A toy company needs a transforming robot truck toy for its action range: a red and gold cab-over truck that a child turns by hand into a heavy, armoured robot, and back again. Children from about five years old play with it on floors and tables, roll it, pose it and drop it. Nothing may come off during the change, and no tool or battery is wanted. The truck must hold together when it is rolled or picked up by either end. The robot must keep the pose it is given.

The range already has small pilots and hand weapons, and this toy must take both. Large retail chains sell it, and they reopen the price every year. It is a middle-priced toy: cost matters in every piece and every minute of assembly, but a limp or broken joint brings returns that cost more.

The maker is a general toy firm with a toolroom, plastics moulding, printing, spraying and hand assembly. Its suppliers offer die casting, stamping, turned and headed parts, springs, rubber, electronics and packaging.

| Target | Value |
|---|---|
| Yearly number | 50,000 |
| Truck, over everything | at most 270 long, 130 wide, 180 mm high |
| Robot, standing | at least 260 mm tall |
| Mass | at most 650 g |
| Pilot carried inside | 35 mm tall, 15 x 17 mm in plan, foot hole for a 3 mm peg |
| Weapon in either hand | 20 g, on a 5 mm peg, held at arm's length |
| Standing robot, tilted forward or back | 10 degrees without falling |
| Force to open any catch | at most 10 N |
| Drop onto a hard floor | 850 mm, no sharp or loose pieces |
| Pull on anything a child can grip | 90 N |

## Design

Directions are the truck's: x to the rear, z up from the floor, d out from the middle plane.

**What the toy has to hold**

1. I plan with 500 g, but the pieces come to about 575 g. A drop then brings 0.575 x 9.81 x 0.85 = 4.8 J, and the 90 N pull is 16 times the toy's weight. So drop and pull size walls, pins and bosses, while posing sizes the joints.

**Which end becomes the legs**

2. The truck could stand on its tail, with the cab as chest. The heavy cab would then lift the centre of gravity above half height. At 260 mm tall, 10 degrees asks for 130 x tan 10° = 23 mm of foot each way, which the tail would have to unfold. I split the cab down the middle instead, and make its halves the lower legs. Their weight stays low, and they bring feet with them.

3. The rear chassis is the torso, its underside the chest. The rear housings are the shoulders. Roof and side panels become a winged back pack, and the hump halves become knee guards.

**Folding a tall robot into a short truck**

4. The knee lies 94 mm above the floor. A 76 mm thigh slopes down behind it at 45 degrees to the hip. Straightened, the robot is 94 + 76 + 90 (hip to neck) + 36.5 (head) = 297 mm tall. The chest then faces backward, so the waist turns half round.

5. The front wheels are the toes. A heel swings down 90 degrees behind each, and its end face is the sole. Support runs from the wheel's contact at x = 36.5 to x = 112, about 75 mm.

**Legs that must not sag**

6. A tight plastic journal depends on an interference no larger than the mouldings' scatter of about 0.1 mm. A rubber ring is better, but its squeeze can still vary from 13 to 30%. That is acceptable in an arm, but not in a knee. Knees, hips and shoulder swings therefore have acetal toothed wheels and sprung nylon catches. The legs click every 15 degrees, the shoulders every 18.

7. The spring has 0.8 mm wire and seven active coils. It gives about 11 N/mm x 3 mm = 33 N. The same catch clicks into a notch at each end of the heel's swing.

8. Except for the wheels, the other joints turn on moulded journals or steel pins, and O-rings hold their settings. A 2 mm cord between faces about 1.55 mm apart is squeezed 22%. The loads below allow for 575 g, the pieces' estimated sum.

| Joint | Needed, N·m | Holds, N·m |
|---|---|---|
| Both knees | 3.6 N above them x 50 mm, the sole's reach behind = 0.18 | 2 x 33 N x tan 28° x 8.6 mm = 0.30, before friction |
| Heel | 2.8 N x 32 mm = 0.09 | 33 N x tan 33° x 9.5 mm = 0.20 |
| Shoulder swing | 0.62 N x 65 mm + 0.20 N x 117 mm = 0.06 | 33 N x tan 28° x 8 mm = 0.14 |
| Shoulder spread | 0.62 N x 45 mm + 0.20 N x 97 mm = 0.05 | about 0.29, an estimate to be tested |

The hips have the knees' ratchets and carry less. Waist and shoulder folds have upright axes when the robot stands, so weight hardly turns them. A hand moves every joint, so there are no motors, cables or hoses.

9. Each toothed wheel in the legs has an 8 mm square that wedges in a drafted socket, so it has no play. One M4 bolt ties both hips through solid hubs, and one holds each knee. Lock nuts keep them from loosening.

**A truck that stays a truck**

10. The ratchets alone can't lock the truck. Held by its cab, it would bend at the hips under a light push on its tail, 110 mm behind them: 0.30 N·m / 0.11 m = 2.7 N, before friction. So the roof's front rim drops into four hooks on the cab halves, and a fork under it holds the halves together. Each side panel tabs into its cab half, straddles a post on the torso and snaps shut. A finger snaps into each knee guard.

**Wheels and pins**

11. A through axle at the front would tie the legs together, so each wheel has its own headed steel pin, 3 x 16 mm. The hole's floor stops the pin and leaves 0.4 mm of end play. A hub hooks into the tyre over the pin's head.

12. The front pin stands far out from its leg wall. A web runs from its boss through a slot in the wheel arch, and up the wall as a rib.

13. Missile pods and roof turn on 4 mm headed pins, knee guards and side panels on 3 mm ones. All are knurled and pressed in. The steel is cold-heading C10C, nickel plated.

**Pilot, weapon and head**

14. The pilot stands under the roof on a 3 mm peg. His bay is 16.7 x 19.1 mm at its floor and 36 mm high. Two finger notches let a child lift him out.

15. Each fist has two 5.15 mm guide holes, with sprung jaws 4.6 mm apart between them. They pinch a 5 mm peg even if it is slightly small.

16. The head folds 180 degrees into the torso. A finger pushes it up through a window in the chest.

**Making**

- Body, limbs and trim are ABS, moulded in colour, mostly with walls of 1.5 to 2 mm. It is tough and takes solvent glue. At 50,000 a year moulds pay, and colour in the plastic saves spraying.
- Most moulds are plain two-plate tools, so pieces are split where they can draw. Slides serve cross holes and relief that lie across the pull.
- Thigh halves, upper arm halves, shoulder links, fins, domes, pods on the legs and emblems each serve both sides from one form.
- Ratchets and shoulder links are moulded acetal, catches PA6. This pair slides well with silicone grease.
- Pins are headed from wire, and springs are coiled.
- Bought: EPDM O-rings, 31 tapping screws 2.6 x 8, three M4 bolts and three lock nuts.

**Assembly and service**

1. Glue the trim to its shells. Fit each catch and spring in its cradle, which keeps both while the joint is closed.
2. Close the thighs round their ratchets, and bolt each to its leg wall.
3. Lay the hip bolt or its nut in the hip. Fit pod and heel to the cab shell, close the leg with three screws, then pin on guard and wheel.
4. Close the arms, then each shoulder round arm and link.
5. Screw the pelvis together, stretch on the waist ring, and join the legs with the hip bolt, reached with the heels down.
6. Pin the side panels to the roof, and the roof to the back. Add rear pods, shoulders, head and legs.
7. Close the chest with six screws, then fit the rear wheels. The same six screws open the torso for repair.

**Check against the brief**

| Target | Verdict |
|---|---|
| Truck size | met: 241 x 116 x 161 mm over badge, pods, domes and fins, of 270 x 130 x 180 |
| Truck lifted by either end | not shown: the load on hooks, tabs and snaps must be worked out |
| Nothing comes off in the change | met as drawn: every moving piece stays on its joint |
| Robot height | met: 294 mm with the knees bent one click, for 260 |
| Mass | to be tested: planned at 500 g, but the pieces add up to an estimated 575 g |
| Pilot | size met: 1 mm free above him, 1.7 and 2.1 mm in plan. The peg is central, so the buyer must say where his foot hole lies |
| Weapon | shoulder swing met by calculation, 0.06 of 0.14 N·m; ring joints and jaws to be tested |
| Tilt | to be tested: estimated at 12 degrees, with the knees bent one click. On a sloping floor the free front wheels could roll, so they need a brake |
| Catches | to be tested against 10 N: estimated at 5 N for a panel and 7 N for a guard; a heel takes 0.20 N·m / 38 mm = 5.3 N before friction |
| Drop and pull | to be tested, first on the wheel pins and pods, whose press fits must be calculated for 90 N |
| 50,000 a year | suits moulding |
| Price | not costed: moulds and assembly time come first |

These weak spots stay open:

- There are 52 different mouldings, a large tooling bill for this number. If the price can't bear it, more pieces must share a form.
- Ring joints will feel different from toy to toy. If they sag at 13% squeeze, their gaps must shrink.
- The robot stands most firmly with bent knees, and a hand must carry the body until the waist has turned. The tilt on straight legs is still to be calculated, and may ask for longer feet.
- The change has a fixed order: panels up, then the roof ajar, then the legs. Trials with five-year-olds must show whether it needs marks on the toy.

design.py (build123d, millimetres) builds the pieces and their assembly, and ends with product, the parts list, where each made piece names the folder of its shop programs. Its other words: bodies: what moves as one, the first standing still; joins: how the copies of a body hold; joints: a tree, each at 0 in the pose drawn; stops: copies that meet at the end of a range; followers: pushed along until they touch; rolls: how it runs on the floor; springs: their two ends; order: each copy with the way it comes from, and how far; show: about six seconds of the product at work; along: threaded on before the wire is fixed; limbs: a latch, tab or flap that bends as part of its piece; yearly: how many are made in a year; spec: the ratings, loads, sizes and flows of such a product; drives: what moves each axis; tools: tool points with their payload. Part 1 of 4:

FILE: design.py
"""Transforming truck toy: a cab-over truck that stands up as a robot, moved by hand.

The cab halves are the lower legs, the hump halves their knee guards, the rear chassis is the torso,
the rear housings are the shoulders, and roof and side panels become a winged back pack.
x runs to the truck's rear and z up; d is the distance from the middle plane. The left side is -y.
"""

import math
from functools import cache

from build123d import *


# ---------------------------------------------------------------- moulding and fastening
WALL = 2.0  # roof, fists and loaded ribs
SHELL = 1.8  # cab, torso and hump
THIN = 1.6  # limbs, leg walls, pods, side panels and trim
RIB = 1.2
DRAFT = 1.0
FINE_DRAFT = 0.7  # deep polished shells, ribs and bosses
GAP = 0.3  # between shells that move
STOP_GAP = 0.1  # at a stop face
SEAM = 0.15  # half the gap between the two legs
LINE_W, LINE_DEPTH = 0.6, 0.4  # panel lines
SCREW_D, SCREW_L, SCREW_HEAD_D, SCREW_HEAD_H = 2.6, 8, 4.9, 2.16  # TAPPING 2.6x8
PILOT_D, CLEAR_D, HEAD_ROOM_D = 2.15, 2.9, 5.6
BOSS_D, TUBE_D, SEAT, NEST, NEST_PLAY = 5.6, 8.4, 1.5, 1.2, 0.2  # a boss nests in the tube of the other half
AXLE_D, AXLE_L, AXLE_HEAD_D, AXLE_HEAD_H, AXLE_BORE = 3, 16, 5.4, 1.0, 3.2  # wheels
PIVOT_D, PIVOT_L, PIVOT_HEAD_D, PIVOT_HEAD_H, PIVOT_BORE = 4, 18, 8, 1.3, 4.2  # pods and bay cover
PIN_D, PIN_L, PIN_HEAD_D, PIN_HEAD_H, PIN_BORE = 3, 24, 3.8, 0.9, 3.2  # knee guards and side panels
AXLE_SEAT, PIVOT_SEAT, PIN_SEAT = 2.95, 3.94, 2.95  # bores for the knurls
KNURL_L, PIVOT_KNURL_L, PIN_KNURL_L = 5, 7, 2.7
AXLE_TIP, PIN_TIP = 0.15, 0.3  # lead-ins, in diameters; a hinge pin's passes through a ring
PIN_EYE, PIN_EYE_L = 2.96, 4  # a hinge pin is snug over this land of its knuckle
LEAD_IN = 0.3
GATE_ROOM = 0.4  # for the stub of a gate
TAB_W, LUG_W, LUG_GAP = 13, 5, 0.2  # hinges of the side panels
BOLT_D, BOLT_HOLE, NUT_AF, NUT_H, NUT_POCKET_AF = 4, 4.3, 7, 5, 7.15  # M4 with ISO 10511 lock nuts, in knees and hips
HIP_BOLT_L, HIP_BOLT_HEAD_D, HIP_BOLT_HEAD_H = 30, 7, 4  # ISO 4762
KNEE_BOLT_L, KNEE_BOLT_HEAD_D, KNEE_BOLT_HEAD_H = 16, 7.6, 2.2  # ISO 7380

# ---------------------------------------------------------------- friction joints
# Journals run free; an O-ring holds each setting. The rings of neck, wrists and pivots are fitted with silicone grease;
# those of waist, shoulder links and hinge pins with soapy water, which dries.
CORD, PIN_RING, NECK_RING, JOINT_RING, WAIST_RING = 2, 4.5, 6, 8, 14  # the cord, and the four bores
RING_GAP, THRUST_GAP, RING_SEAT_D = 1.5, 0.05, 13.2  # between two faces a ring is squeezed about 22%; the mouldings' scatter leaves 13 to 30%
RING_RAMP, RING_RAMP_L = 0.7, 2  # lead-in of a wall that comes down beside a ring
HINGE_RING, HINGE_CORD, GLAND_D, GLAND_L = 2.8, 1, 4.5, 1.3  # a ring in the knuckle's end, squeezed 25%, grips each hinge pin however its land comes out
JOURNAL_D, EYE_D, JOURNAL_PLAY = 8, 8.5, 0.3  # a journal widens by its draft from the joint face

# ---------------------------------------------------------------- axes, as (x, z)
WHEEL_R, WHEEL_W = 16.5, 13
FRONT_AXLE, FRONT_TRACK = (36.5, WHEEL_R), 42.5  # track: d of the wheel's outer face
REAR_AXLE, REAR_TRACK = (166.5, WHEEL_R), 38.5
ANKLE, ANKLE_SWING = (80, 38), 90
LEG_POD, LEG_POD_DROOP = (65.4, 30.8), 24
GUARD, GUARD_SWING = (39.5, 128.4), 90
KNEE, KNEE_SWING = (62, 94), 135
THIGH_L, THIGH_SLOPE, HIP_SWING = 76, 45, 90
HIP = (KNEE[0] + THIGH_L * math.cos(math.radians(THIGH_SLOPE)), KNEE[1] - THIGH_L * math.sin(math.radians(THIGH_SLOPE)))
SPINE_Z = 37  # the torso's joint face, with the axes of waist, neck and shoulder links
NECK, NECK_SWING = (206, SPINE_Z), 180
ARM_D = 25  # middle plane of shoulder and arm
LINK_X, LINK_SWING = 203, 90
SHOULDER, SPREAD_SWING = (183, 87), 90
UPPER_ARM_L, FOREARM_L, WRIST_OFFSET, ELBOW_SWING, WRIST_SWING = 43.5, 35, 3, 90, 90
ELBOW_X = SHOULDER[0] - UPPER_ARM_L
WRIST_X = ELBOW_X - FOREARM_L
REAR_POD, REAR_POD_SWING = (227, 57.5), 90
COVER_HINGE, COVER_SWING, COVER_AJAR = (163, 107), 115, 8  # ajar, it lets the cab go
PANEL_HINGE, PANEL_SWING = (41, 113.5), 90  # as (d, z)

# ---------------------------------------------------------------- cab halves (lower legs); outlines are (u, v) or (u, v, corner radius)
CAB_D, CAB_EDGE_R, CAB_FLOOR, CAB_REAR, CAB_TOP = 39.5, 9, 17, 83, 119.8
ARCH = [(16, CAB_FLOOR), (16, 29, 7), (21, 34.5, 4), (49, 34.5, 10), (58, 23, 6), (58, CAB_FLOOR)]
ARCH_LIP_W, ARCH_LIP_H = 2.4, 1.2
CAB = [(6, CAB_FLOOR), *ARCH, (75, CAB_FLOOR), (CAB_REAR, 25), (CAB_REAR, CAB_TOP), (3.4, CAB_TOP, 14), (2, 20)]
WINDOW = [(-5, 69.5), (13, 69.5, 20), (48, 81.5, 2), (50, 105), (-5, 105)]
WINDOW_FRAME, FRAME_DEPTH = [(-5, 65.5), (13, 65.5, 20), (58.5, 76.5, 3), (61, 105), (-5, 105)], 0.6
WINDOW_LAP = 2  # the windshield reaches this far behind the frame
WINDOW_PEGS, WINDOW_PEG_D = [(20, 107.9), (44, 107.9), (32, 72.9)], 2  # they locate it
VISOR_TAB = [(-1, 93.5), (9, 93.5, 1), (14.5, 106), (-1, 106)]
GRILLE_TAB = [(-1, 62), (13.5, 62), (12.5, 66), (9, 73, 1), (-1, 73)]
GRILLE, GRILLE_X, GRILLE_BEVEL = [(-9, 25.5), (13, 26), (21.5, 56), (19.5, 62.8), (-9, 63.4)], 0, 40
GRILLE_LINES = [[(0, 57.5), (17, 57.5), (21.5, 55.5)], [(9, 52), (11.5, 49), (17, 49), (19.5, 50)], [(11, 41), (12.5, 43), (15.5, 43.5), (18.5, 46), (23, 46)],
                [(8, 34), (10, 37), (14, 37), (16, 37.5), (21.5, 37.5)]]
GRILLE_PAD, GRILLE_PAD_H = [(-2, 58.5), (7.5, 58.5), (7.5, 62), (-2, 62)], 0.4
HEADLAMP, HEADLAMP_DEPTH = [(21, 37), (36.5, 37), (36.5, 49.5), (22.5, 46.5)], 0.6
ROOF_LAMP = [(20.5, 110), (31, 110), (31, 113.3), (22.5, 113.3)]
FACE_LINES = [[(0, 97), (5, 97), (7, 100), (13, 100)]]
WRAP_LINES = [[(-5, 108.6), (46, 108.6), (49, 105)], [(-5, 55.5), (84, 55.5)], [(8.5, 55.5), (8.5, 52.3), (20.5, 52.3)],
              [(10.5, 50.3), (16, 50.3)], [(7.5, 37.5), (16, 37.5)],
              [(20.5, 37.5), (20.5, 66)], [(59.5, 82), (65, 77), (65, 55.5)]]
DOOR_SCOOP, SCOOP_DEPTH = [(35, 59.5), (56, 61.5), (57, 71.5), (41, 68)], 0.6
OVAL_X, OVAL_ZS, OVAL_R, OVAL_H, OVAL_RIM, OVAL_SLOT_XS = 68.5, (80.5, 99), 5.5, 1.0, 2.2, (74, 78)
HUMP_Z = 122  # the hump's lower edge
PLINTH, PLINTH_RAMP = [(28, -1), (28, 28.5, 6), (52, 35.8, 50), (85, 35.8), (85, -1)], (29.5, 33)
GUARD_DIP = [(33.8, 122.4), (36.3, 120.1), (42.7, 120.1), (45.2, 122.4)]  # room for the tipping guard
THIGH_SLOT_X = 46.6
LEG_SCREWS, LEG_SCREW_D = [(20, 46), (30, 111.5)], 29.5
LEG_WALL = [(11.5, CAB_FLOOR), (27, CAB_FLOOR), (32, 10, 3), (41, 10, 3), (46, CAB_FLOOR), (75, CAB_FLOOR), (CAB_REAR, 25), (CAB_REAR, CAB_TOP),
            (57, CAB_TOP), (THIGH_SLOT_X + GAP, CAB_TOP), (THIGH_SLOT_X + GAP, 117.5), (11.5, 117.5, 7)]
GOOSENECK_ARM = [(GUARD[0], 130), (GUARD[0], 125.4), (45, 124.8), (47, 124.8)]  # carries the guard, and stops it
GOOSENECK = [*GOOSENECK_ARM, (47, 113), (57, 113), (57, 124), (51, 130)]  # beside the thigh
GOOSENECK_WIDE = [*GOOSENECK_ARM, (47, 117), (50.9, 117), (50.9, 130, 3)]  # in front of it
GOOSENECK_D, GOOSENECK_CORE, KNUCKLE_R = 7.8, [(49, 115), (55, 115), (55, 118), (49, 118)], 3.3
GOOSENECK_RIBS = [[(55.8, 114), KNEE], [(48, 114.2), LEG_SCREWS[1]]]
AXLE_WEB = [FRONT_AXLE, (FRONT_AXLE[0], 44), (48.2, 114)]  # from the front axle through the wheel arch to the gooseneck
AXLE_WEB_D, AXLE_WEB_R, AXLE_WEB_SHOULDER_D = 12, 2, 20  # its crest in the arch, and its shoulder under the arch
AXLE_WEB_RUNOUT = 66  # from that height on it is as low as the other ribs
KNUCKLE_ROOM = [(35.7, HUMP_Z), (35.8, 129.2), (37.7, 133), (44, 133), (44, HUMP_Z)]  # in the hump
GUARD_LUG_DS, GUARD_LUG_W = (4.2, 20.2), 3.8
BUMPER_TOP = 29.5
BUMPER = [(0, 19.5), (17.5, 19.5), (18.5, 17), (24.5, 17), (25.5, 18.5), (33, 18), (38, 16.3), (45, 16.3), (45, BUMPER_TOP), (17, BUMPER_TOP), (13, 25), (0, 25)]
BUMPER_PLAN = [(1.95, -5), (2.45, CAB_D + 0.05, CAB_EDGE_R), (20, CAB_D + 0.3), (20, -5)]  # its inner face
BUMPER_END, BUMPER_KNOB, BUMPER_KNOB_D, BUMPER_KNOB_X, BUMPER_KNOB_R = 15, (29, 23.5), 7, -0.5, 0.7
BUMPER_PEGS, PEG_D, GLUE_GAP = [(8, 22.3), (23, 24)], 2.5, 0.2
SHIELD = [(SEAM, 32), (4, 32), (10.5, 46), (6.5, 53), (SEAM, 53)]
SHIELD_FIELD = [(-1, 35), (2.5, 35), (7.3, 45.5), (5.5, 49), (3, 46), (-1, 46)]
SHIELD_LINES = [[(5.2, 38.6), (8, 38.6)], [(6, 40.4), (9, 40.4)], [(0, 47.3), (2.5, 47.3), (3.7, 49)]]
SHIELD_H, SHIELD_PEGS = 1.5, [(3.6, 49.5), (2.6, 39)]
HEEL_R, SOLE_L = 10, 32  # about the ankle; the sole reaches that far behind it
HEEL = [(-HEEL_R, -HEEL_R, HEEL_R), (ANKLE[1], -HEEL_R, 7), (ANKLE[1], SOLE_L, 1), (30, SOLE_L, 3), (17.5, HEEL_R, 2),
        (-HEEL_R, HEEL_R, HEEL_R)]
HEEL_D0, HEEL_D1, HEEL_HUB_R = 28.7, 37.2, 6.2

# ---------------------------------------------------------------- what locks the truck
# The roof's front rim drops into two hooks on each cab half, and its fork straddles the two inner ones.
# Each side panel tabs into a keeper on its cab half and over a post on the back, and snaps shut. A finger snaps into each hump half.
ROOF_HOOK = [(81, 103), (90.6, 107), (90.6, 115.2), (88.3, 115.2), (87.3, 114), (86.9, 111.4), (84.7, 111.4), (84.7, 114), (84, 115.2), (81, 115.2)]
INNER_HOOK_D, FORK_XS = 4.2, (86, 92)
KEEPER_D0, KEEPER_D1, KEEPER_X1, KEEPER_TOP = 31.2, 34.2, 96.5, 66.5
LOCK_XS, LOCK_Z0, LOCK_Z1, LOCK_TIP_D, LOCK_PLAY = (86.8, 91.8), 61, 62.8, 29.7, 0.1
POST_XS, POST_D0, POST_D1, POST_TOP = (151.5, 158.5), 24.3, 27.5, 65
PANEL_SNAP_XS, PANEL_SNAP_T, PANEL_BARB, PANEL_BARB_D, PANEL_SNAP_SLOPE = (89, 94), 1.4, 0.45, 30.2, 1.5  # opens at about 5 N
HUMP_SNAP_XS, HUMP_SNAP_ROOT, HUMP_WINDOW_ZS, HUMP_BARB_D = (65.5, 75.5), 106, (124, 128), 1.25  # opens at about 7 N

# ---------------------------------------------------------------- hump halves (knee guards) and fins
BAND, BAND_WIDEST, BAND_TOP, BAND_TUCK = [(33, -32, 3), (33, 32, 3), (52, 35.5, 50), (84.5, 35.5, 2), (84.5, -35.5, 2), (52, -35.5, 50)], 127, 130.5, 16
HUMP_TOP, HUMP_EDGE_R = 150.5, 5
HUMP = [(33.5, 128), (45, HUMP_TOP, 20), (83.7, HUMP_TOP, 6), (84, 128)]
HUMP_PLAN = [(25, -6), (25, 31), (90, 35), (90, -6)]
HUMP_LUG, HUMP_LUG_D, HUMP_LUG_TAPER = [(33.15, 129), (36.3, 138.5, 1), (44, 139.5), (44, 129)], (7, 22), 12
HUMP_RIB_XS = (69, 72.6, 76.2, 79.8)
FIN, FIN_W, FIN_D, FIN_CHAMFER = [(-13, 0), (-8.5, 7.6, 10), (12.5, 10.4, 2), (13, 0)], 17, 15.3, 1.3
FIN_X, FIN_PEG_XS = 66.5, (-1.5, 6.5)

# ---------------------------------------------------------------- wheels and missile pods
HUB_R, HUB_SEAT, HUB_RIM_W, HUB_CAP_R, HUB_NUTS, HUB_NUT_CIRCLE, HUB_NUT_D = 11.6, 5, 1.2, 4.2, 8, 6.8, 1.9
HUB_PLAY, HOOKS, HOOK_W, HOOK_L, HOOK_BARB = 0.1, 4, 5, 6.2, 0.6  # the hub's hooks
TYRE_SHOULDER, TREADS, TREAD_W, TYRE_BOSS_D, END_PLAY = 2.2, 22, 1.3, 7, 0.4
LEG_POD_SHAPE = [(-8.4, -15.3), (20.6, -15.3), (28.6, -8.5), (28.6, 8.5), (20.6, 15.3), (-8.4, 15.3)]
LEG_POD_D, LEG_POD_W, LEG_POD_EDGE_R, LEG_POD_LINES = 44, 11.5, 5.5, (2.6, 11.1, 19.6)
LEG_MUZZLE_W, LEG_MUZZLE_L, LEG_MUZZLE_Z, LEG_MUZZLES, MUZZLE_D, MUZZLE_PITCH = 5, 21.5, 4.8, 4, 3, 5.2
REAR_POD_SHAPE = [(214.3, 25.5, 1.5), (231, 29, 3), (240, 57.5, 3), (234, 64, 3), (216.5, 64, 1.5)]
REAR_POD_D0, REAR_POD_D1, REAR_POD_BEVEL_D, REAR_POD_EDGE_R = 28, 45, 38, 1.1
REAR_MUZZLE_X, REAR_MUZZLE_Z, REAR_MUZZLE_D, REAR_MUZZLE_T, REAR_MUZZLE_ROWS = 216, (30, 59), 42.6, 2.6, 5
POD_BOSS_D, POD_COLLAR_D, POD_BEARING_L, POD_STOP_RS, POD_STOP_W, POD_STOP_H = 8.4, 11, 8, (5.3, 9), 3.4, 2.8

# ---------------------------------------------------------------- ratchets
# A nylon catch clicks in each acetal wheel, and in each heel; teeth and catches are fitted with silicone grease.
LEG_TEETH, LEG_TEETH_R, SHOULDER_TEETH, SHOULDER_TEETH_R = 24, 9, 20, 8.4  # steps of 15 and 18 degrees
TOOTH_FLANK, TOOTH_TIP_R, DISC_W = 28, 0.4, 4  # the flank's slope from the tangent
HEEL_NOTCH, HEEL_FLANK, ANKLE_CATCH_ANGLE, ANKLE_CATCH_D = 1, 33, 150, 33  # one notch holds the heel folded, and one down
LEG_JOURNAL_D, LEG_JOURNAL_PLAY, LEG_SQUARE, LEG_SQUARE_L, LEG_RATCHET_BORE = 14, 0.2, 8, 3, 9.4  # the square wedges on its draft
NUT_SEAT_D, NUT_POCKET_L, KNEE_BOLT_SEAT_D = 11.7, 4, 2.4
SHOULDER_JOURNAL_D, SPINDLE_D, SPINDLE_BORE, SPINDLE_END = 13, 11.5, 6, 94
CATCH_W, CATCH_H, CATCH_FLOOR, CATCH_TRAVEL, CATCH_PLAY = 7.4, 6.6, 1.6, 1, 0.15  # across the teeth and along them; it fits one way only
CATCH_NOSE_R, CATCH_NOSE_L, CATCH_NOSE_W, CATCH_FLANK = 0.9, 1.6, 3.8, 25
CATCH_AHEAD, CRADLE_RISE = 0.3, 7.5  # without its wheel a catch stops that far ahead; its cradle rises that far past the spring's axis
SPRING_WIRE, SPRING_D, SPRING_COILS, SPRING_FREE, SPRING_FITTED = 0.8, 4.6, 7, 13, 10  # 33 N as fitted
CATCH_L = CATCH_FLOOR + SPRING_FITTED - CATCH_TRAVEL

# ---------------------------------------------------------------- thighs and pelvis
THIGH_R, THIGH_WAIST, THIGH_HALF, THIGH_D, THIGH_SCREW_X = 12, 10.5, 9.75, 18.25, 32
HIP_STOP_RS, HIP_STOP_ANGLE, HIP_STOP_H, HIP_HUB_D = (8.2, 12.6), 22, 2.8, 13  # a lug toward the knee, which reaches that angle to both sides
HIP_RIB_ANGLES = (-125, -90, -45, 45, 90, 125)
THIGH = [(-THIGH_R, -THIGH_R, THIGH_R), (14, -THIGH_R, 6), (24, -THIGH_WAIST, 6), (THIGH_L - 24, -THIGH_WAIST, 6),
         (THIGH_L - 14, -THIGH_R, 6), (THIGH_L + THIGH_R, -THIGH_R, THIGH_R)]
HIP_FACE = THIGH_D - THIGH_HALF - GAP
SOCKET_FLOOR = HIP_FACE - LEG_SQUARE_L - GATE_ROOM
PELVIS = [(101, 32, 3), (108, 25, 3), (120, 20.5, 3), (134, 20.5), (134, 60), (124, 60, 2), (119.6, 55.6, 2), (108, 55, 3), (101, 48, 3)]
BELT_X0, BELT_X1, BELT_D = 129.5, 138, 28.3
BELT = [(BELT_X0, 18.5, 1.5), (BELT_X1, 18.5, 1), (BELT_X1, 60, 1), (BELT_X0, 60, 1.5)]
PELVIS_SCREWS = [(124.5, 27), (125, 53.5)]
WAIST_R, WAIST_FLANGE_R, WAIST_FLANGE_W, WAIST_WALL, WAIST_GUSSET_D = WAIST_RING / 2, 9.5, 2.4, 3, 12

# ---------------------------------------------------------------- torso (rear chassis)
TORSO_X0, TORSO_X1, TORSO_D = BELT_X1 + GAP, 214, 38
TORSO_PLAN = [(TORSO_X0, -TORSO_D, 2.5), (TORSO_X1, -TORSO_D, 2.5), (TORSO_X1, TORSO_D, 2.5), (TORSO_X0, TORSO_D, 2.5)]
BELLY_Z, CHEST_Z = 24, 17
CHEST = [(130, 45), (130, BELLY_Z), (180, BELLY_Z), (184.5, CHEST_Z, 2), (200, CHEST_Z, 2), (204, 21), (210, 23, 6), (220, 33), (220, 45)]
REAR_ARCH_R, AXLE_LUG_D, AXLE_LUG_R = 18.3, 14, 4
BELLY_LINES = [[(x, -12), (x, 12)] for x in (146, 154, 162)]
HEAD_WINDOW_XS, HEAD_WINDOW_D = (165, 183), 8.5  # a finger pushes the stowed head up through it
REACTOR_X, REACTOR_D = 192.3, 13
FENDER = [(40, 30), (40, 37), (31.5, 45), (30, 57, 3)]
FENDER_STEP_X, FENDER_STEP = (162, 186), [(41, 38.6), (30, 40), (27.5, 62), (41, 62)]
FENDER_NOTCH, FENDER_NOTCH_D = (149, 34.5), 6
YOKE_X, YOKE = 186, [(40, 30), (40, 44), (24, 62, 5)]
EAR_SCREW, EAR_Z, EAR_ROOT_D, EAR_BOSS_TOP = (219, 23.3), 30, 17, 45.5  # ties the back's rear wall and pod lug to an ear of the chest
TORSO_SCREWS = [(144.5, 20), (187.3, 21), EAR_SCREW]  # as (x, d)
LINK_W, LINK_R, LINK_TOP = 14.4, 8, 66.1
LINK_TRUNNION_D, LINK_WEB, LINK_LID, LINK_POCKET_FLOOR = EYE_D - JOURNAL_PLAY, 2.4, 3.8, 28
LINK_POCKET_X0, LINK_POCKET_X1 = LINK_X - LINK_W / 2 - GAP, LINK_X + LINK_W / 2 + GAP
HEAD_SLOT_X, HEAD_SLOT_D = 170, 14.4
BAY, BAY_D = (138.9, 169.35), 12.6  # the tower of the figure bay; its back stops the cover
BAY_X0, BAY_W, BAY_FLOOR, BAY_PEG_D = 141.65, 19.7, 80, 3  # a pilot up to 35 tall stands in it, on a foot peg
TOWER_GUSSET_Z = 48
BAY_NOTCH_XS, BAY_NOTCH_Z = (144, 156.5), 97  # for finger and thumb
COVER_BAR, COVER_LUG_DS = 4, (12, 17.1)  # the bar that holds the cover's axles reaches that far round them
POD_LUG_D0, POD_LUG_D1 = 22.7, REAR_POD_D0 - GAP

# ---------------------------------------------------------------- head, about the neck's axis
HELMET = [(8.5, 8), (14, 13.8, 6), (31, 13.8, 8), (36.5, 6, 6)]
HEAD_FRONT, HEAD_BACK, HEAD_EDGE, HEAD_SCREW_X = 13.5, 10.9, 2.5, 22
NECK_W, NECK_R, NECK_TRUNNION_D, NECK_COLLAR_D = 11, 4.2, NECK_RING, 11
FACE = [(11, 3.5), (14.5, 6.5), (22, 9), (28, 9), (31.5, 4), (28.5, 2.5)]
EYE, MOUTH = [(23, 2), (23.5, 7.3), (25.7, 7.6), (24.8, 2)], [(14.5, -5), (16, -3), (16, 3), (14.5, 5)]
FACE_H, FACE_PEGS = 2, [(15, 0), (27, 0)]

# ---------------------------------------------------------------- shoulder housings and arms
HOUSING_X0, HOUSING_Z0 = 170, 67
HOUSING = [(HOUSING_X0, HOUSING_Z0), (213, HOUSING_Z0), (223.5, 77), (223.5, 102.5), (213, 117.5), (193, 118), (180, 115.5), (HOUSING_X0, 110)]
HOUSING_BEVEL = [0.3, 2, 2.5, 4, 6, 6, 5, 0.3]  # by how much each edge is drawn in at the armour's face
HOUSING_WALL, HOUSING_D0, HOUSING_BEVEL_D, HOUSING_FACE_D, ARMOUR_D = 1.5, 9, 40, 45, 48.5
HOUSING_EDGE_R = 2.5
HOUSING_RECESS = [(160, 60), (210, 60), (215, 74), (215, 95, 3), (207, 102.5, 3), (186, 100.5, 1.5), (172, 104), (160, 104)]
ARMOUR_LINES = [[(185, 108), (188, 105), (200, 106), (203, 109.5)]]
ARMOUR_DIMPLE, HOUSING_STUD, HOUSING_STUD_D = (206, 106.5), (174.5, 100), 3.4
HOUSING_SCREWS, HOUSING_SCREW_D, SHOULDER_SCREW_D = [(205, 108), (215.5, 86)], 35, 30  # with the d of their joint faces
DOME, CONE_R, DOME_D, DOME_R, DOME_H, DOME_RIM, DOME_RIB_XS = (191.5, 86.5), 17, 51, 12, 7.5, 0.8, (-7.5, -2.5, 2.5, 7.5)
DOME_SEAT = DOME_D - 0.5
FORK_HALF, ARM_HALF_H, KNUCKLE_HALF_H, UPPER_ARM_SCREW_X = 12, 10, 7, -17
ARM_HALF_W, ARM_COLLAR = FORK_HALF - GAP, FORK_HALF - THRUST_GAP
FOREARM_HALF_H, WRIST_R, TANG_R = 11, 8, 6.1
FIST_L, FIST_HALF_W, FIST_BACK, FINGER_W = 27.3, 11, 10.5, 5.2
GRIP_HOLE, JAW_GAP, JAW_T, JAW_HALF, JAW_TIP = 5.15, 4.6, 1.3, 7.4, -2  # for the usual 5 mm weapon peg

# ---------------------------------------------------------------- roof (bay cover) and side panels
ROOF_X0, ROOF_X1, ROOF_D, ROOF_RIM, ROOF_TOP, ROOF_EDGE_R = 84.8, 169, 44.5, 111.5, 118, 5
ROOF_STUD, ROOF_STUD_D, ROOF_STUD_H, ROOF_SOCKET = (146.5, 9.7), 3.4, 5, (129, 8, 6)
ROOF_LINES = [[(89, 26), (101, 26), (106, 32), (141, 32), (146, 35.5), (159.7, 35.5)], [(89, 29), (92, 32), (101, 32)],
              [(159.5, 12), (159.5, 27)], [(163, 12), (163, 27)], [(96, 0), (96, 16), (120, 16), (124, 12), (141, 12)], [(110, 6), (156, 6)],
              [(104, 20.5), (122, 20.5)], *[[(x, 35), (x, 39)] for x in (90, 93.5, 97)], *[[(113 + 3 * k, 29), (113 + 3 * k, 32)] for k in range(6)]]
ROOF_FIELD = [(125, 20), (125, 25), (131, 28), (156, 28), (156, 20)]
ROOF_RING, ROOF_RING_D = (161.5, 34), 4.4
PANEL_X, PANEL_D, PANEL_TOP = 124.3, 46.6, 109.2  # x: the middle of tab and emblem
PANEL = [(82, 56, 2), (86, 51, 2), (114, 51, 3), (132, 58, 3), (167.3, 58, 2), (167.3, PANEL_TOP, 1), (82, PANEL_TOP, 1)]
PANEL_FIELD, PANEL_STEP = [(78, 68), (106, 68), (109, 65), (138, 65), (142, 68), (165, 68), (165, 111), (78, 111)], 0.8
PANEL_BAND_CORE = [(86.5, 54), (114, 53.5), (131, 60.3), (165, 60.3), (165, 66), (143, 66), (139, 63), (108, 63), (105, 66), (86.5, 66)]
PANEL_POCKETS = [[(86, 100), (103, 100), (103, 107), (86, 107)], [(143, 100), (160, 100), (160, 106), (139, 106)], [(86, 74), (113.5, 74), (111, 77), (86, 77)],
                 [(133, 74), (143, 74), (143, 77), (135, 77)], [(151, 74), (160.5, 74), (160.5, 77), (151, 77)]]
PANEL_SOCKET, PANEL_SOCKET_D = (147, 74), 3.6
PANEL_VENTS = [*[[(x, 53.5), (x, 65)] for x in (93.5, 98.5, 103.5)], *[[(x, 60.3), (x, 65)] for x in (147.5, 152.5, 157.5)]]
TAB_Z0, TAB_D, TAB_R = 103.5, 47.4, 3.6
EMBLEM_Z = 91.2
EMBLEM = [(5, -13.5), (6.5, -11), (18, -11), (22, -4.2), (40, -4.2), (40, 4.2), (14.5, 4.2), (9.5, 12.6), (6.8, 12.6), (6.8, 11)]
EMBLEM_BOSS = [(4.8, -13.2), (14.2, 4), (9.3, 10.7)]
EMBLEM_FIELD = [(3, -7.5), (8.7, 3.8), (6.8, 6.8), (4, 3.8)]
EMBLEM_SLOTS = [[(-u, v), (u, v), (u, v + 1.8), (-u, v + 1.8)] for u, v in ((4, -0.2), (3.6, -4.5))]
EMBLEM_H, EMBLEM_SUNK, EMBLEM_RIB_XS, EMBLEM_PEG_X = 1.3, 0.4, (27, 31, 35), 20

# ================================================================ sketch and feature helpers
# A view gives the directions of an outline's u and v, and of the depth w along which it is drawn.
X, Y, Z = Vector(1, 0, 0), Vector(0, 1, 0), Vector(0, 0, 1)
SIDE = (X, Z, -Y)  # (x, z), along d
FRONT = (-Y, Z, X)  # (d, z), along x
PLAN = (X, -Y, Z)  # (x, d), along z


def at(view, u, v, w):
    return view[0] * u + view[1] * v + view[2] * w


def box(u0, u1, v0, v1, r=0):
    return [(u0, v0, r), (u1, v0, r), (u1, v1, r), (u0, v1, r)]


def square(centre, size):
    return box(centre[0] - size / 2, centre[0] + size / 2, centre[1] - size / 2, centre[1] + size / 2)


def shifted(points, by):
    return [(u + by[0], v + by[1], *r) for u, v, *r in points]


def polar(centre, r, angle):
    return centre[0] + r * math.cos(math.radians(angle)), centre[1] + r * math.sin(math.radians(angle))


def both_u(half):
    """Half an outline and its mirror image in u."""
    return [*half, *[(-u, v, *r) for u, v, *r in reversed(half)]]


def both_v(half):
    """Half an outline and its mirror image in v."""
    return [*half, *[(u, -v, *r) for u, v, *r in reversed(half)]]


def inset(points, by):
    """The outline drawn in by one distance, or by one for each edge."""
    corners = [Vector(*p[:2]) for p in points]
    count = len(corners)
    by = by if isinstance(by, list) else [by] * count
    hand = math.copysign(1, sum(a.cross(b).Z for a, b in zip(corners, corners[1:] + corners[:1])))
    inward = [Z.cross(b - a).normalized() * hand for a, b in zip(corners, corners[1:] + corners[:1])]
    result = []
    for k, point in enumerate(points):
        n0, n1, t0, t1 = inward[k - 1], inward[k], by[k - 1], by[k]
        turn = n0.cross(n1).Z
        move = n1 * t1 if abs(turn) < 1e-9 else Vector(t0 * n1.Y - t1 * n0.Y, t1 * n0.X - t0 * n1.X) / turn
        radius = point[2] if len(point) > 2 else 0
        radius = radius and radius - (t0 + t1) / 2 * math.copysign(1, turn * hand)
        result.append((point[0] + move.X, point[1] + move.Y, radius if radius > 0.3 else 0))
    return result


def sketch(view, points, w):
    """The closed outline, with its corners rounded, at depth w."""
    corners = [at(view, p[0], p[1], w) for p in points]
    turns = []
    for k, (corner, point) in enumerate(zip(corners, points)):
        radius = point[2] if len(point) > 2 else 0
        back, on = (corners[k - 1] - corner).normalized(), (corners[(k + 1) % len(corners)] - corner).normalized()
        half = math.radians(back.get_angle(on)) / 2
        leg = radius / math.tan(half)
        crown = corner + (back + on).normalized() * (radius / math.sin(half) - radius) if radius else None
        turns.append((corner + back * leg, crown, corner + on * leg))
    edges = []
    for (start, crown, end), following in zip(turns, turns[1:] + turns[:1]):
        if crown is not None:
            edges.append(Edge.make_three_point_arc(start, crown, end))
        if (following[0] - end).length > 1e-6:
            edges.append(Edge.make_line(end, following[0]))
    return Face(Wire(edges))


def prism(view, face, start, end, taper):
    """The face extruded from start to end, and drawn in by its draft on the way."""
    way = view[2] * math.copysign(1, end - start)
    solid = Solid.extrude(face, way * abs(end - start))
    if not taper:
        return solid
    flanks = [f for f in solid.faces() if abs(f.normal_at().dot(way)) < 0.5]
    return solid.draft(flanks, Plane(origin=view[2] * start, z_dir=way), taper)


def block(view, points, start, end, taper=DRAFT):
    return prism(view, sketch(view, points, start), start, end, taper)


def rod(view, centre, diameter, start, end, taper=0.0):
    """A round of that diameter at start, which widens by its draft toward end."""
    length = abs(end - start)
    plane = Plane(origin=at(view, *centre[:2], start), x_dir=view[0], z_dir=view[2] * (end - start))
    if not taper:
        return Solid.make_cylinder(diameter / 2, length, plane)
    return Solid.make_cone(diameter / 2, diameter / 2 + length * math.tan(math.radians(taper)), length, plane)


def sector(view, centre, radii, first, last, start, end):
    """The part of a ring between two angles."""
    inner, outer = ([at(view, *polar(centre, r, a), start) for a in (first, (first + last) / 2, last)] for r in radii)
    rim = [Edge.make_three_point_arc(*inner), Edge.make_line(inner[2], outer[2]), Edge.make_three_point_arc(*outer[::-1]), Edge.make_line(outer[0], inner[0])]
    return prism(view, Face(Wire(rim)), start, end, DRAFT)


def stroke(line, width=LINE_W):
    """The outline of a line of that width."""
    points = [Vector(*p[:2]) for p in line]
    normals = [Z.cross(b - a).normalized() for a, b in zip(points, points[1:])]
    mitres = [(a + b) / (1 + a.dot(b)) * width / 2 for a, b in zip(normals[:1] + normals, normals + normals[-1:])]
    rim = [p + m for p, m in zip(points, mitres)] + [p - m for p, m in zip(points[::-1], mitres[::-1])]
    return [(p.X, p.Y) for p in rim]


def groove(u, v0, v1, width):
    """The outline of a groove that widens by its draft from v0 to v1."""
    wide = width / 2 + abs(v1 - v0) * math.tan(math.radians(FINE_DRAFT))
    return [(u - width / 2, v0), (u + width / 2, v0), (u + wide, v1), (u - wide, v1)]


def pad(view, points, start, end, taper=DRAFT, mode=Mode.ADD):
    add(block(view, points, start, end, taper), mode=mode)


def pocket(view, outlines, start, end, taper=0.0):
    add([block(view, points, start, end, taper) for points in outlines], mode=Mode.SUBTRACT)


def boss(view, centres, diameter, tip, root, taper=FINE_DRAFT, mode=Mode.ADD):
    add([rod(view, c, diameter, tip, root, taper) for c in centres], mode=mode)


def hole(view, centres, diameter, floor, mouth, taper=0.0):
    boss(view, centres, diameter, floor, mouth, taper, Mode.SUBTRACT)


def peg(view, centres, diameter, tip, root, taper=0.0):
    """A boss with a lead-in at its tip."""
    shank = tip + math.copysign(LEAD_IN, root - tip)
    boss(view, centres, diameter - 2 * LEAD_IN, tip, shank, 45)
    boss(view, centres, diameter, shank, root, taper)


def engrave(view, outlines, start, end, under, taper=0.0):
    """Sinks outlines into a curved face, down to the body that lies under it."""
    add([s for points in outlines for s in block(view, points, start, end, taper).cut(under).solids()], mode=Mode.SUBTRACT)


def screw_boss(view, centres, face, root, diameter=BOSS_D):
    """Bosses from a wall to the joint face; their tips nest in the tubes of the other half."""
    way = math.copysign(1, root - face)
    boss(view, centres, diameter, face, root)
    peg(view, centres, BOSS_D, face - way * NEST, face)
    hole(view, centres, PILOT_D, face - way * NEST, root - way * 0.3, -FINE_DRAFT)


def screw_tube(view, centres, face, root, outside, diameter=TUBE_D):
    """Tubes from a wall to the joint face, with the screw's seat deep inside."""
    way = math.copysign(1, root - face)
    boss(view, centres, diameter, face, root)
    hole(view, centres, BOSS_D + NEST_PLAY, face + way * NEST, face - way)
    hole(view, centres, CLEAR_D, face, outside)
    hole(view, centres, HEAD_ROOM_D, face + way * (NEST + SEAT), outside, FINE_DRAFT)


def gland(view, centre, mouth):
    """The seat of a hinge ring in the far end of a knuckle, with its lead-in."""
    hole(view, [centre], GLAND_D, mouth - GLAND_L, mouth + THRUST_GAP, DRAFT)
    hole(view, [centre], GLAND_D, mouth - LEAD_IN, mouth + THRUST_GAP, 45)


def rim_edges(solid, way):
    """The edges round the face that lies furthest that way."""
    return solid.faces().sort_by(Axis((0, 0, 0), way))[-1].outer_wire().edges()


def mirrored(piece):
    with BuildPart() as twin:
        add(piece.mirror(Plane.XZ))
    return twin.part


def slope(angle):
    return math.tan(math.radians(angle))


def tooth_root(teeth, radius):
    u, v = polar((0, 0), radius, 180 / teeth)
    return u - v * slope(TOOTH_FLANK)


def catch_reach(root, flank=TOOTH_FLANK):
    """How far from a wheel's axis the catch's nose sits in a notch."""
    return root + CATCH_NOSE_R / math.cos(math.radians(flank))


LEG_CATCH = catch_reach(tooth_root(LEG_TEETH, LEG_TEETH_R))
SHOULDER_CATCH = catch_reach(tooth_root(SHOULDER_TEETH, SHOULDER_TEETH_R))
ANKLE_CATCH = catch_reach(HEEL_R - HEEL_NOTCH, HEEL_FLANK)
SHOULDER_DISC_Z = HOUSING_Z0 + HOUSING_WALL + GAP + CATCH_H / 2
SPRING_START = CATCH_NOSE_L + CATCH_FLOOR  # this and the next four lie behind the nose
SPRING_SEAT = SPRING_START + SPRING_FITTED
CATCH_STOP = CATCH_NOSE_L - CATCH_AHEAD
RAMP_TOP = SPRING_START + SPRING_FREE
CRADLE_XS = (CATCH_STOP - RIB, RAMP_TOP + RIB)


def catch_rail(deep, root):
    """The rib on which a catch slides; about its nose, with x toward its back and z toward the wall."""
    return block(PLAN, box(CATCH_STOP + 0.1, SPRING_SEAT - 1.1, -RIB / 2, RIB / 2), (deep + CATCH_PLAY) / 2, root, -0.5)


def cradle(across, deep, root, wall=RIB, span=0):
    """Guides a catch, and keeps it and its loaded spring in one half while the other is put on; placed like its rail.

    The spring is pressed down the ramp, and then bears on its seat with the whole end coil.
    """
    half, bed, top = (across + CATCH_PLAY) / 2, (deep + CATCH_PLAY) / 2, -CRADLE_RISE
    seat, seat_top, nose = SPRING_SEAT + THRUST_GAP, -SPRING_D / 2 - 0.2, CATCH_NOSE_W / 2 + GAP
    with BuildPart() as guide:
        pad(PLAN, box(CRADLE_XS[0], seat + WALL, -half - wall, half + wall), top, root, -0.5)
        channel = both_v([(CATCH_STOP, half - CATCH_L * slope(0.5)), (RAMP_TOP, half + (RAMP_TOP - CATCH_STOP - CATCH_L) * slope(0.5))])
        pocket(PLAN, [inset(channel, (root - bed) * slope(0.5))], root, top, -0.5)
        pocket(PLAN, [box(CRADLE_XS[0] - 1, CATCH_STOP + 1, -nose, nose)], bed, top, -0.5)
        pad(PLAN, box(seat, seat + THIN, -half - 0.5, half + 0.5), seat_top, root, -0.5)
        ramp = [(seat, root), (seat, seat_top), (RAMP_TOP, top), (RAMP_TOP + 3, top), (RAMP_TOP + 3, root)]
        add(block(SIDE, ramp, -2, 2, 0) & block(PLAN, box(seat + 0.2, CRADLE_XS[1], -0.9, 0.9), top, root, -0.5))
        pad(PLAN, box(CATCH_STOP - 0.5, seat + 0.5, -RIB / 2, RIB / 2), bed, root, -0.5)
        if span:  # two gussets take the teeth's side force
            for rib in sides(box(CATCH_STOP + 0.2, CATCH_STOP + 0.2 + RIB, half + 0.5, span)):
                pad(PLAN, rib, 0, root, -0.5)
    return guide.part


# ================================================================ lower legs
HEEL_TOP, HEEL_FRONT, ANKLE_FACE = ANKLE[1] + HEEL_R, ANKLE[0] - HEEL_R, HEEL_D0 - STOP_GAP
THIGH_SIDE = THIGH_D + THIGH_HALF + GAP
LEG_POD_FACE = LEG_POD_D - THRUST_GAP
LEG_POD_SEAT = LEG_POD_FACE - POD_BEARING_L  # of its friction ring
KNUCKLE_D0, KNUCKLE_D1 = GUARD_LUG_DS[0] + 2 * THRUST_GAP, GUARD_LUG_DS[1] - 3 * THRUST_GAP
KEEPER = [(CAB_REAR - 2, HEEL_TOP + STOP_GAP), (KEEPER_X1, HEEL_TOP + STOP_GAP, 1), (KEEPER_X1, KEEPER_TOP, 2), (CAB_REAR - 2, KEEPER_TOP)]
SILL_Z = PANEL[1][1] - (PANEL_HINGE[0] - KEEPER_D0) * slope(PANEL_SNAP_SLOPE) - THRUST_GAP  # the panel's barb snaps over it


@cache
def cab_body(depth=0.0, arch=True):
    """The cab half's plain form, that far under its skin."""
    with BuildPart() as cab:
        pad(SIDE, inset(CAB if arch else [p for p in CAB if p not in ARCH], depth), SEAM, CAB_D - depth, FINE_DRAFT)
        rounded = [e for e in rim_edges(cab.part, -Y) if e.length > 15 and e.center().X < CAB_REAR - 5 and e.center().Z > 50]
        fillet(rounded, CAB_EDGE_R - depth)
    return cab.part


def grille(depth=0.0):
    return block(FRONT, inset(GRILLE, depth * 1.2 - 0.4), 3.5 + depth, GRILLE_X + depth, GRILLE_BEVEL) & block(SIDE, box(depth or -5, 9, 20, 70), SEAM, CAB_D)


@cache
def cab_room():
    with BuildPart() as room:
        add(cab_body(SHELL))
        add(grille(SHELL))
    return room.part


@cache
def cab_skin():
    with BuildPart() as skin:
        add(cab_body())
        plinth = [(PLINTH_RAMP[0], 112), (CAB_REAR, 112), (CAB_REAR, HUMP_Z - GAP), (PLINTH_RAMP[1], HUMP_Z - GAP), (PLINTH_RAMP[0], CAB_TOP - 0.5)]
        add(block(SIDE, plinth, SEAM, CAB_D, FINE_DRAFT) & block(PLAN, PLINTH, 110, 125, 0))
        pocket(SIDE, [GUARD_DIP], SEAM, CAB_D, -0.5)
        # window frame, lamps and panel lines
        frame = block(SIDE, WINDOW_FRAME, SEAM, CAB_D + 1, 0).cut(cab_body(FRAME_DEPTH), block(FRONT, VISOR_TAB, -5, 9, 0))
        add(frame, mode=Mode.SUBTRACT)
        engrave(FRONT, [HEADLAMP], -5, 10, cab_body(HEADLAMP_DEPTH))
        engrave(FRONT, [ROOF_LAMP, *map(stroke, FACE_LINES)], -5, 10, cab_body(LINE_DEPTH))
        engrave(SIDE, map(stroke, WRAP_LINES), SEAM, CAB_D + 1, cab_body(LINE_DEPTH))
        pocket(SIDE, [DOOR_SCOOP], CAB_D, CAB_D - SCOOP_DEPTH, 30)
        # grille
        add(block(FRONT, GRILLE_TAB, 4.2, 1.2, 5) & block(SIDE, box(-5, 9, 20, 80), SEAM, CAB_D, 0))
        add(grille())
        add(block(FRONT, GRILLE_PAD, 3, GRILLE_X - GRILLE_PAD_H, 5) & block(SIDE, box(-5, 9, 20, 80), SEAM, CAB_D, 0))
        engrave(FRONT, map(stroke, GRILLE_LINES), -5, 10, grille(LINE_DEPTH).fuse(cab_body(LINE_DEPTH + 0.1)))
        # lip of the wheel arch, and the two ovals
        arch = inset(CAB, (CAB_D - SEAM) * math.tan(math.radians(FINE_DRAFT)) + 0.1)[1:7]
        lip = inset(arch, [-ARCH_LIP_W] * 5 + [0])
        lip = block(SIDE, lip, CAB_D - 1, CAB_D + ARCH_LIP_H, 0).cut(block(SIDE, arch, CAB_D - 2, CAB_D + 2, 0),
                                                                     block(SIDE, box(0, ARCH[0][0] + 1, 0, BUMPER_TOP + GAP), CAB_D - 2, CAB_D + 2, 0))
        add(lip)
        for z in OVAL_ZS:
            oval = [(OVAL_X, z - OVAL_R, OVAL_R), (CAB_REAR - 0.8, z - OVAL_R), (CAB_REAR - 0.8, z + OVAL_R), (OVAL_X, z + OVAL_R, OVAL_R)]
            pad(SIDE, oval, CAB_D, CAB_D + OVAL_H, 20)
            ring = block(SIDE, inset(oval, OVAL_RIM), CAB_D + OVAL_H - LINE_DEPTH, CAB_D + 2, 0)
            add(ring.cut(block(SIDE, inset(oval, OVAL_RIM + 0.8), CAB_D, CAB_D + 3, 0)), mode=Mode.SUBTRACT)
            pocket(SIDE, [stroke([(x, z) for x in OVAL_SLOT_XS], 1.2)], CAB_D + OVAL_H - LINE_DEPTH, CAB_D + 2)
        boss(SIDE, [LEG_POD], POD_COLLAR_D, LEG_POD_FACE, CAB_D - 1)
    return skin.part


@cache
def make_cab_shell_left():
    with BuildPart() as shell:
        add(cab_skin())
        add(cab_room(), mode=Mode.SUBTRACT)
        tabs = [block(FRONT, tab, -5, 9, 0) for tab in (VISOR_TAB, GRILLE_TAB)]
        add(block(SIDE, WINDOW, SEAM, CAB_D + 1, 0).cut(*tabs), mode=Mode.SUBTRACT)
        # ways for the inner wall, its axle's web, the thigh and the heel
        pocket(SIDE, [box(LEG_WALL[0][0] - GAP, 90, 5, 40)], SEAM, SEAM + THIN)
        pocket(SIDE, [stroke(AXLE_WEB[:2], THIN + 2 * GAP)], AXLE_WEB_D + AXLE_WEB_R, SEAM, -DRAFT)
        pocket(SIDE, [box(THIGH_SLOT_X, 90, 100, 130)], SEAM, KNUCKLE_D1, DRAFT)
        pocket(SIDE, [box(KNEE[0] - THIGH_WAIST - STOP_GAP - 0.5, 90, 45, 130)], SEAM, THIGH_SIDE, DRAFT)
        pocket(SIDE, [box(HEEL_FRONT - STOP_GAP - 0.4, 90, 5, HEEL_TOP + GAP + 0.4)], SEAM, CAB_D - SHELL, FINE_DRAFT)
        # bosses, the windshield's pegs, the heel's journal and catch, the knee's outer journal and the pod's eye
        inside = CAB_D - SHELL
        screw_boss(SIDE, LEG_SCREWS, LEG_SCREW_D, inside + 0.5)
        boss(SIDE, WINDOW_PEGS, WINDOW_PEG_D, inside - THIN, inside + 0.5, 3)
        boss(SIDE, [ANKLE], RING_SEAT_D, HEEL_D1 + STOP_GAP, CAB_D, -3)
        screw_boss(SIDE, [ANKLE], ANKLE_FACE, inside + 0.5, JOURNAL_D)
        add(ankle_catch(outward) * cradle(CATCH_W, CATCH_H, inside + 0.3 - ANKLE_CATCH_D, span=CATCH_W))
        peg(SIDE, [KNEE], LEG_RATCHET_BORE - 0.3, THIGH_SIDE - 4, inside + 0.5, FINE_DRAFT)
        hole(SIDE, [KNEE], LEG_RATCHET_BORE - 3.7, inside, THIGH_SIDE - 4, FINE_DRAFT)
        boss(SIDE, [LEG_POD], POD_BOSS_D, LEG_POD_SEAT, inside + 0.5)
        hole(SIDE, [LEG_POD], PIVOT_BORE, LEG_POD_SEAT, LEG_POD_D)
        # the roof's outer hook, and the keeper of the side panel, whose lower edge stops the folded heel
        for outline in (ROOF_HOOK, KEEPER):
            heights = [p[1] for p in outline]
            pad(SIDE, outline, KEEPER_D0, KEEPER_D1, 0)
            pad(SIDE, box(outline[0][0], CAB_REAR, min(heights), max(heights)), THIGH_SIDE, KEEPER_D0, 0)
        lock = box(LOCK_XS[0] - LOCK_PLAY, LOCK_XS[1] + LOCK_PLAY, LOCK_Z0 - 0.45, LOCK_Z1 + LOCK_PLAY)
        pocket(SIDE, [lock], KEEPER_D0, KEEPER_D1, -12)
        sill = [(KEEPER_D0, SILL_Z), (KEEPER_D1, SILL_Z - 1.1), (KEEPER_D1, SILL_Z + 3.1), (KEEPER_D0, SILL_Z + 2.9)]
        pocket(FRONT, [sill], PANEL_SNAP_XS[0] - 0.5, PANEL_SNAP_XS[1] + 0.5)
        hole(FRONT, BUMPER_PEGS + SHIELD_PEGS, PEG_D + GLUE_GAP, -5, 6)
    return shell.part


def make_cab_shell_right():
    return mirrored(make_cab_shell_left())


@cache
def windshield_skin():
    return cab_body(SHELL) & block(SIDE, inset(WINDOW, -WINDOW_LAP), SEAM, CAB_D, FINE_DRAFT)


@cache
def make_windshield_left():
    with BuildPart() as glass:
        add(windshield_skin())
        add(cab_body(SHELL + THIN, arch=False), mode=Mode.SUBTRACT)
    return glass.part


def make_windshield_right():
    return mirrored(make_windshield_left())


@cache
def bumper_skin():
    with BuildPart() as skin:
        pad(PLAN, inset(BUMPER_PLAN, -THIN), 10, 35, 0)
        boss(FRONT, [BUMPER_KNOB], BUMPER_KNOB_D, BUMPER_KNOB_X, 2, 10)
        fillet(rim_edges(skin.part, -X), BUMPER_KNOB_R)
        pad(FRONT, BUMPER, BUMPER_END, -3, DRAFT, Mode.INTERSECT)
    return skin.part


@cache
def make_bumper_left():
    with BuildPart() as bumper:
        add(bumper_skin())
        pocket(PLAN, [BUMPER_PLAN], 10, 35)
        peg(FRONT, BUMPER_PEGS, PEG_D, 4.2, 1.5)
    return bumper.part


def make_bumper_right():
    return mirrored(make_bumper_left())

@cache
def make_shield_left():
    with BuildPart() as shield:
        pad(FRONT, SHIELD, GRILLE_X, GRILLE_X - SHIELD_H, 3)
        pocket(FRONT, [SHIELD_FIELD, *map(stroke, SHIELD_LINES)], GRILLE_X - SHIELD_H, GRILLE_X - SHIELD_H + LINE_DEPTH)
        peg(FRONT, SHIELD_PEGS, PEG_D, GRILLE_X + SHELL, GRILLE_X)
    return shield.part


def make_shield_right():
    return mirrored(make_shield_left())


def ratchet_socket(centre):
    """The square socket that holds a leg ratchet, and the hole of its bolt; the floor clears the gate's stub."""
    pocket(SIDE, [square(centre, LEG_SQUARE)], HIP_FACE, SOCKET_FLOOR, DRAFT)
    hole(SIDE, [centre], BOLT_HOLE, SOCKET_FLOOR, 0, 0.5)


FRONT_WHEEL_SEAT = FRONT_TRACK - WHEEL_W - END_PLAY / 2
REAR_WHEEL_SEAT = REAR_TRACK - WHEEL_W - END_PLAY / 2
AXLE_DEPTH = AXLE_L - (WHEEL_W - HUB_SEAT) - END_PLAY  # in its boss
GUARD_PIN_SEAT = SEAM + PIN_HEAD_H + 0.1
GUARD_PIN_END = GUARD_PIN_SEAT + PIN_L + 0.5


@cache
def make_leg_wall_left():
    """Closes the cab half toward the middle, and carries knee, guard and front axle."""
    with BuildPart() as wall:
        inner, stout = SEAM + THIN, SEAM + WALL
        pad(SIDE, LEG_WALL, SEAM, inner, 0)
        pad(SIDE, box(GOOSENECK[4][0], CAB_REAR, KNEE[1] + 6, CAB_TOP), inner, stout, 0)  # under gooseneck, snap and hook
        # back of the leg, whose top edge stops the thigh
        thigh_stop = KNEE[1] - (CAB_REAR - WALL - KNEE[0]) - (THIGH_WAIST + 1.6) * math.sqrt(2)
        back = [(HEEL_FRONT, CAB_FLOOR), (75, CAB_FLOOR), (CAB_REAR, 25), (CAB_REAR, 36), (CAB_REAR - SHELL, 36),
                (CAB_REAR - SHELL, 25.8), (74.2, CAB_FLOOR + SHELL), (HEEL_FRONT, CAB_FLOOR + SHELL)]
        pad(SIDE, back, inner, HEEL_D0 - GAP - 0.2, FINE_DRAFT)
        pad(SIDE, [(CAB_REAR - WALL, 40), (CAB_REAR, 40), (CAB_REAR, thigh_stop), (CAB_REAR - WALL, thigh_stop + WALL)], inner, HEEL_D0 - GAP - 0.2, FINE_DRAFT)
        for ends in (LEG_SCREWS, [LEG_SCREWS[0], ANKLE]):
            pad(SIDE, stroke(ends, RIB), HIP_FACE - 0.7, inner, -0.5)
        for screw in (*LEG_SCREWS, ANKLE):
            pad(SIDE, stroke([KNEE, screw], THIN), HIP_FACE - 0.5, inner, -0.5)
        for ends in GOOSENECK_RIBS:
            pad(SIDE, stroke(ends, THIN), HIP_FACE - 0.9, inner, -0.5)
        # the roof's inner hook, with a rib to the knee
        pad(SIDE, ROOF_HOOK, SEAM, INNER_HOOK_D, 0.5)
        pad(SIDE, stroke([KNEE, (CAB_REAR, 107)], THIN), INNER_HOOK_D - 0.2, inner, -0.5)
        # the finger that snaps into the hump
        (x0, x1), (low, high), near = HUMP_SNAP_XS, HUMP_WINDOW_ZS, stout + GAP
        pocket(SIDE, [box(x, x + RIB, HUMP_SNAP_ROOT, CAB_TOP + 1) for x in (x0 - RIB, x1)], SEAM, stout)
        finger = [(SEAM, CAB_TOP - 2), (SEAM, CAB_TOP - 0.4), (near, HUMP_Z - 0.2), (near, low - GAP + THRUST_GAP), (HUMP_BARB_D, low + 0.95),
                  (HUMP_BARB_D, low + 1.3), (near + 0.5, high + 0.6), (near + WALL, high + 0.6), (near + WALL, HUMP_Z - 1), (stout, CAB_TOP - 1.4), (stout, CAB_TOP - 2)]
        pocket(SIDE, [box(x0, x1, CAB_TOP - 2, CAB_TOP + 1)], SEAM, stout)
        pad(FRONT, finger, x0, x1, 0)
        # a web from the ankle's tube keeps the heel's catch in its cradle
        pad(SIDE, stroke([ANKLE, polar(ANKLE, ANKLE_CATCH + CATCH_L, ANKLE_CATCH_ANGLE)], 1), HEEL_D0 - 1, inner, -0.5)
        add(ankle_catch(inward) * catch_rail(CATCH_H, ANKLE_CATCH_D - HEEL_D0 + 1.5) & block(SIDE, box(ANKLE[0] - 17, ANKLE[0], 30, 60), 0, CAB_D, 0))
        screw_tube(SIDE, LEG_SCREWS, LEG_SCREW_D, inner, 0)
        screw_tube(SIDE, [ANKLE], ANKLE_FACE, SEAM, 0, TUBE_D + 2)
        boss(SIDE, [KNEE], LEG_JOURNAL_D + 1, HIP_FACE, inner)
        ratchet_socket(KNEE)
        hole(SIDE, [KNEE], KNEE_BOLT_HEAD_D + 0.4, KNEE_BOLT_SEAT_D, 0, FINE_DRAFT)
        # the axle's boss, with a web that runs on through the wheel arch as a rib, and a gusset along the truck
        x, z = FRONT_AXLE
        boss(SIDE, [FRONT_AXLE], TUBE_D, FRONT_WHEEL_SEAT, inner)
        tip, under, low = FRONT_WHEEL_SEAT - 1, ARCH[2][1] - GAP - STOP_GAP, HIP_FACE - 0.9
        crest = [(inner, z), (tip, z), (AXLE_WEB_SHOULDER_D, under), (AXLE_WEB_D, under + (AXLE_WEB_SHOULDER_D - AXLE_WEB_D) * slope(DRAFT), AXLE_WEB_R),
                 (low, AXLE_WEB_RUNOUT), (low, CAB_TOP), (inner, CAB_TOP)]
        add(block(SIDE, stroke(AXLE_WEB, RIB), tip, inner, -0.5) & block(FRONT, crest, 0, CAB_REAR, 0))
        gusset = shifted(both_u([(14, inner), (3, FRONT_WHEEL_SEAT - 2)]), (x, 0))
        add(block(PLAN, gusset, z, z + 5, 0) & block(SIDE, box(x - 15, x + 15, z + 1.2, z + 1.2 + RIB), FRONT_WHEEL_SEAT, inner, -0.5))
        hole(SIDE, [FRONT_AXLE], HEAD_ROOM_D, FRONT_WHEEL_SEAT - AXLE_DEPTH - WALL, 0, FINE_DRAFT)
        hole(SIDE, [FRONT_AXLE], AXLE_SEAT, FRONT_WHEEL_SEAT - AXLE_DEPTH, FRONT_WHEEL_SEAT)  # its floor stops the axle, and so sets the wheel's end play
        pad(SIDE, GOOSENECK, KNUCKLE_D0, GOOSENECK_D, DRAFT)
        pad(SIDE, GOOSENECK_WIDE, KNUCKLE_D0, KNUCKLE_D1 - GAP, DRAFT)
        pad(SIDE, box(47, 57, 113, CAB_TOP), inner, KNUCKLE_D0, 0)
        pocket(SIDE, [GOOSENECK_CORE], SEAM, GOOSENECK_D - WALL, 2)
        boss(SIDE, [GUARD], 2 * KNUCKLE_R, KNUCKLE_D1, KNUCKLE_D0)
        hole(SIDE, [GUARD], PIN_EYE, 0, KNUCKLE_D1)
        hole(SIDE, [GUARD], PIN_BORE - 0.1, KNUCKLE_D0 + PIN_EYE_L, KNUCKLE_D1, 0.5)
        gland(SIDE, GUARD, KNUCKLE_D1)
    return wall.part


def make_leg_wall_right():
    return mirrored(make_leg_wall_left())


HEEL_NOTCHES = (ANKLE_CATCH_ANGLE, ANKLE_CATCH_ANGLE + ANKLE_SWING)


@cache
def heel_skin():
    with BuildPart() as skin:
        pad(SIDE, shifted(HEEL, ANKLE), HEEL_D0, HEEL_D1, FINE_DRAFT)
        pocket(SIDE, [stroke(shifted([(31, -8), (31, 28)], ANKLE))], HEEL_D1, HEEL_D1 - LINE_DEPTH)
        for angle in HEEL_NOTCHES:
            root = polar(ANKLE, HEEL_R - HEEL_NOTCH, angle)
            pocket(SIDE, [[root, *(polar(root, 4, angle + s * (90 - HEEL_FLANK)) for s in (-1, 1))]], HEEL_D0, HEEL_D1, -0.5)
        hole(SIDE, [ANKLE], JOURNAL_D + JOURNAL_PLAY, HEEL_D0, HEEL_D1, FINE_DRAFT)
    return skin.part


@cache
def make_heel_left():
    """Flips down behind the front wheel; its end face is the sole."""
    with BuildPart() as room:
        pad(SIDE, inset(shifted(HEEL, ANKLE), THIN), HEEL_D0, HEEL_D1 - THIN, FINE_DRAFT)
        hole(SIDE, [ANKLE], 2 * HEEL_HUB_R, HEEL_D0, HEEL_D1, FINE_DRAFT)
        pocket(SIDE, [stroke([ANKLE, polar(ANKLE, HEEL_R, angle)], 3.4) for angle in HEEL_NOTCHES], HEEL_D0, HEEL_D1, -0.5)
        pocket(SIDE, [shifted(box(5, ANKLE[1] - 1, -RIB / 2, RIB / 2), ANKLE)], HEEL_D0 + 1, HEEL_D1, -0.5)
    with BuildPart() as heel:
        add(heel_skin())
        add(room.part, mode=Mode.SUBTRACT)
    return heel.part


def make_heel_right():
    return mirrored(make_heel_left())
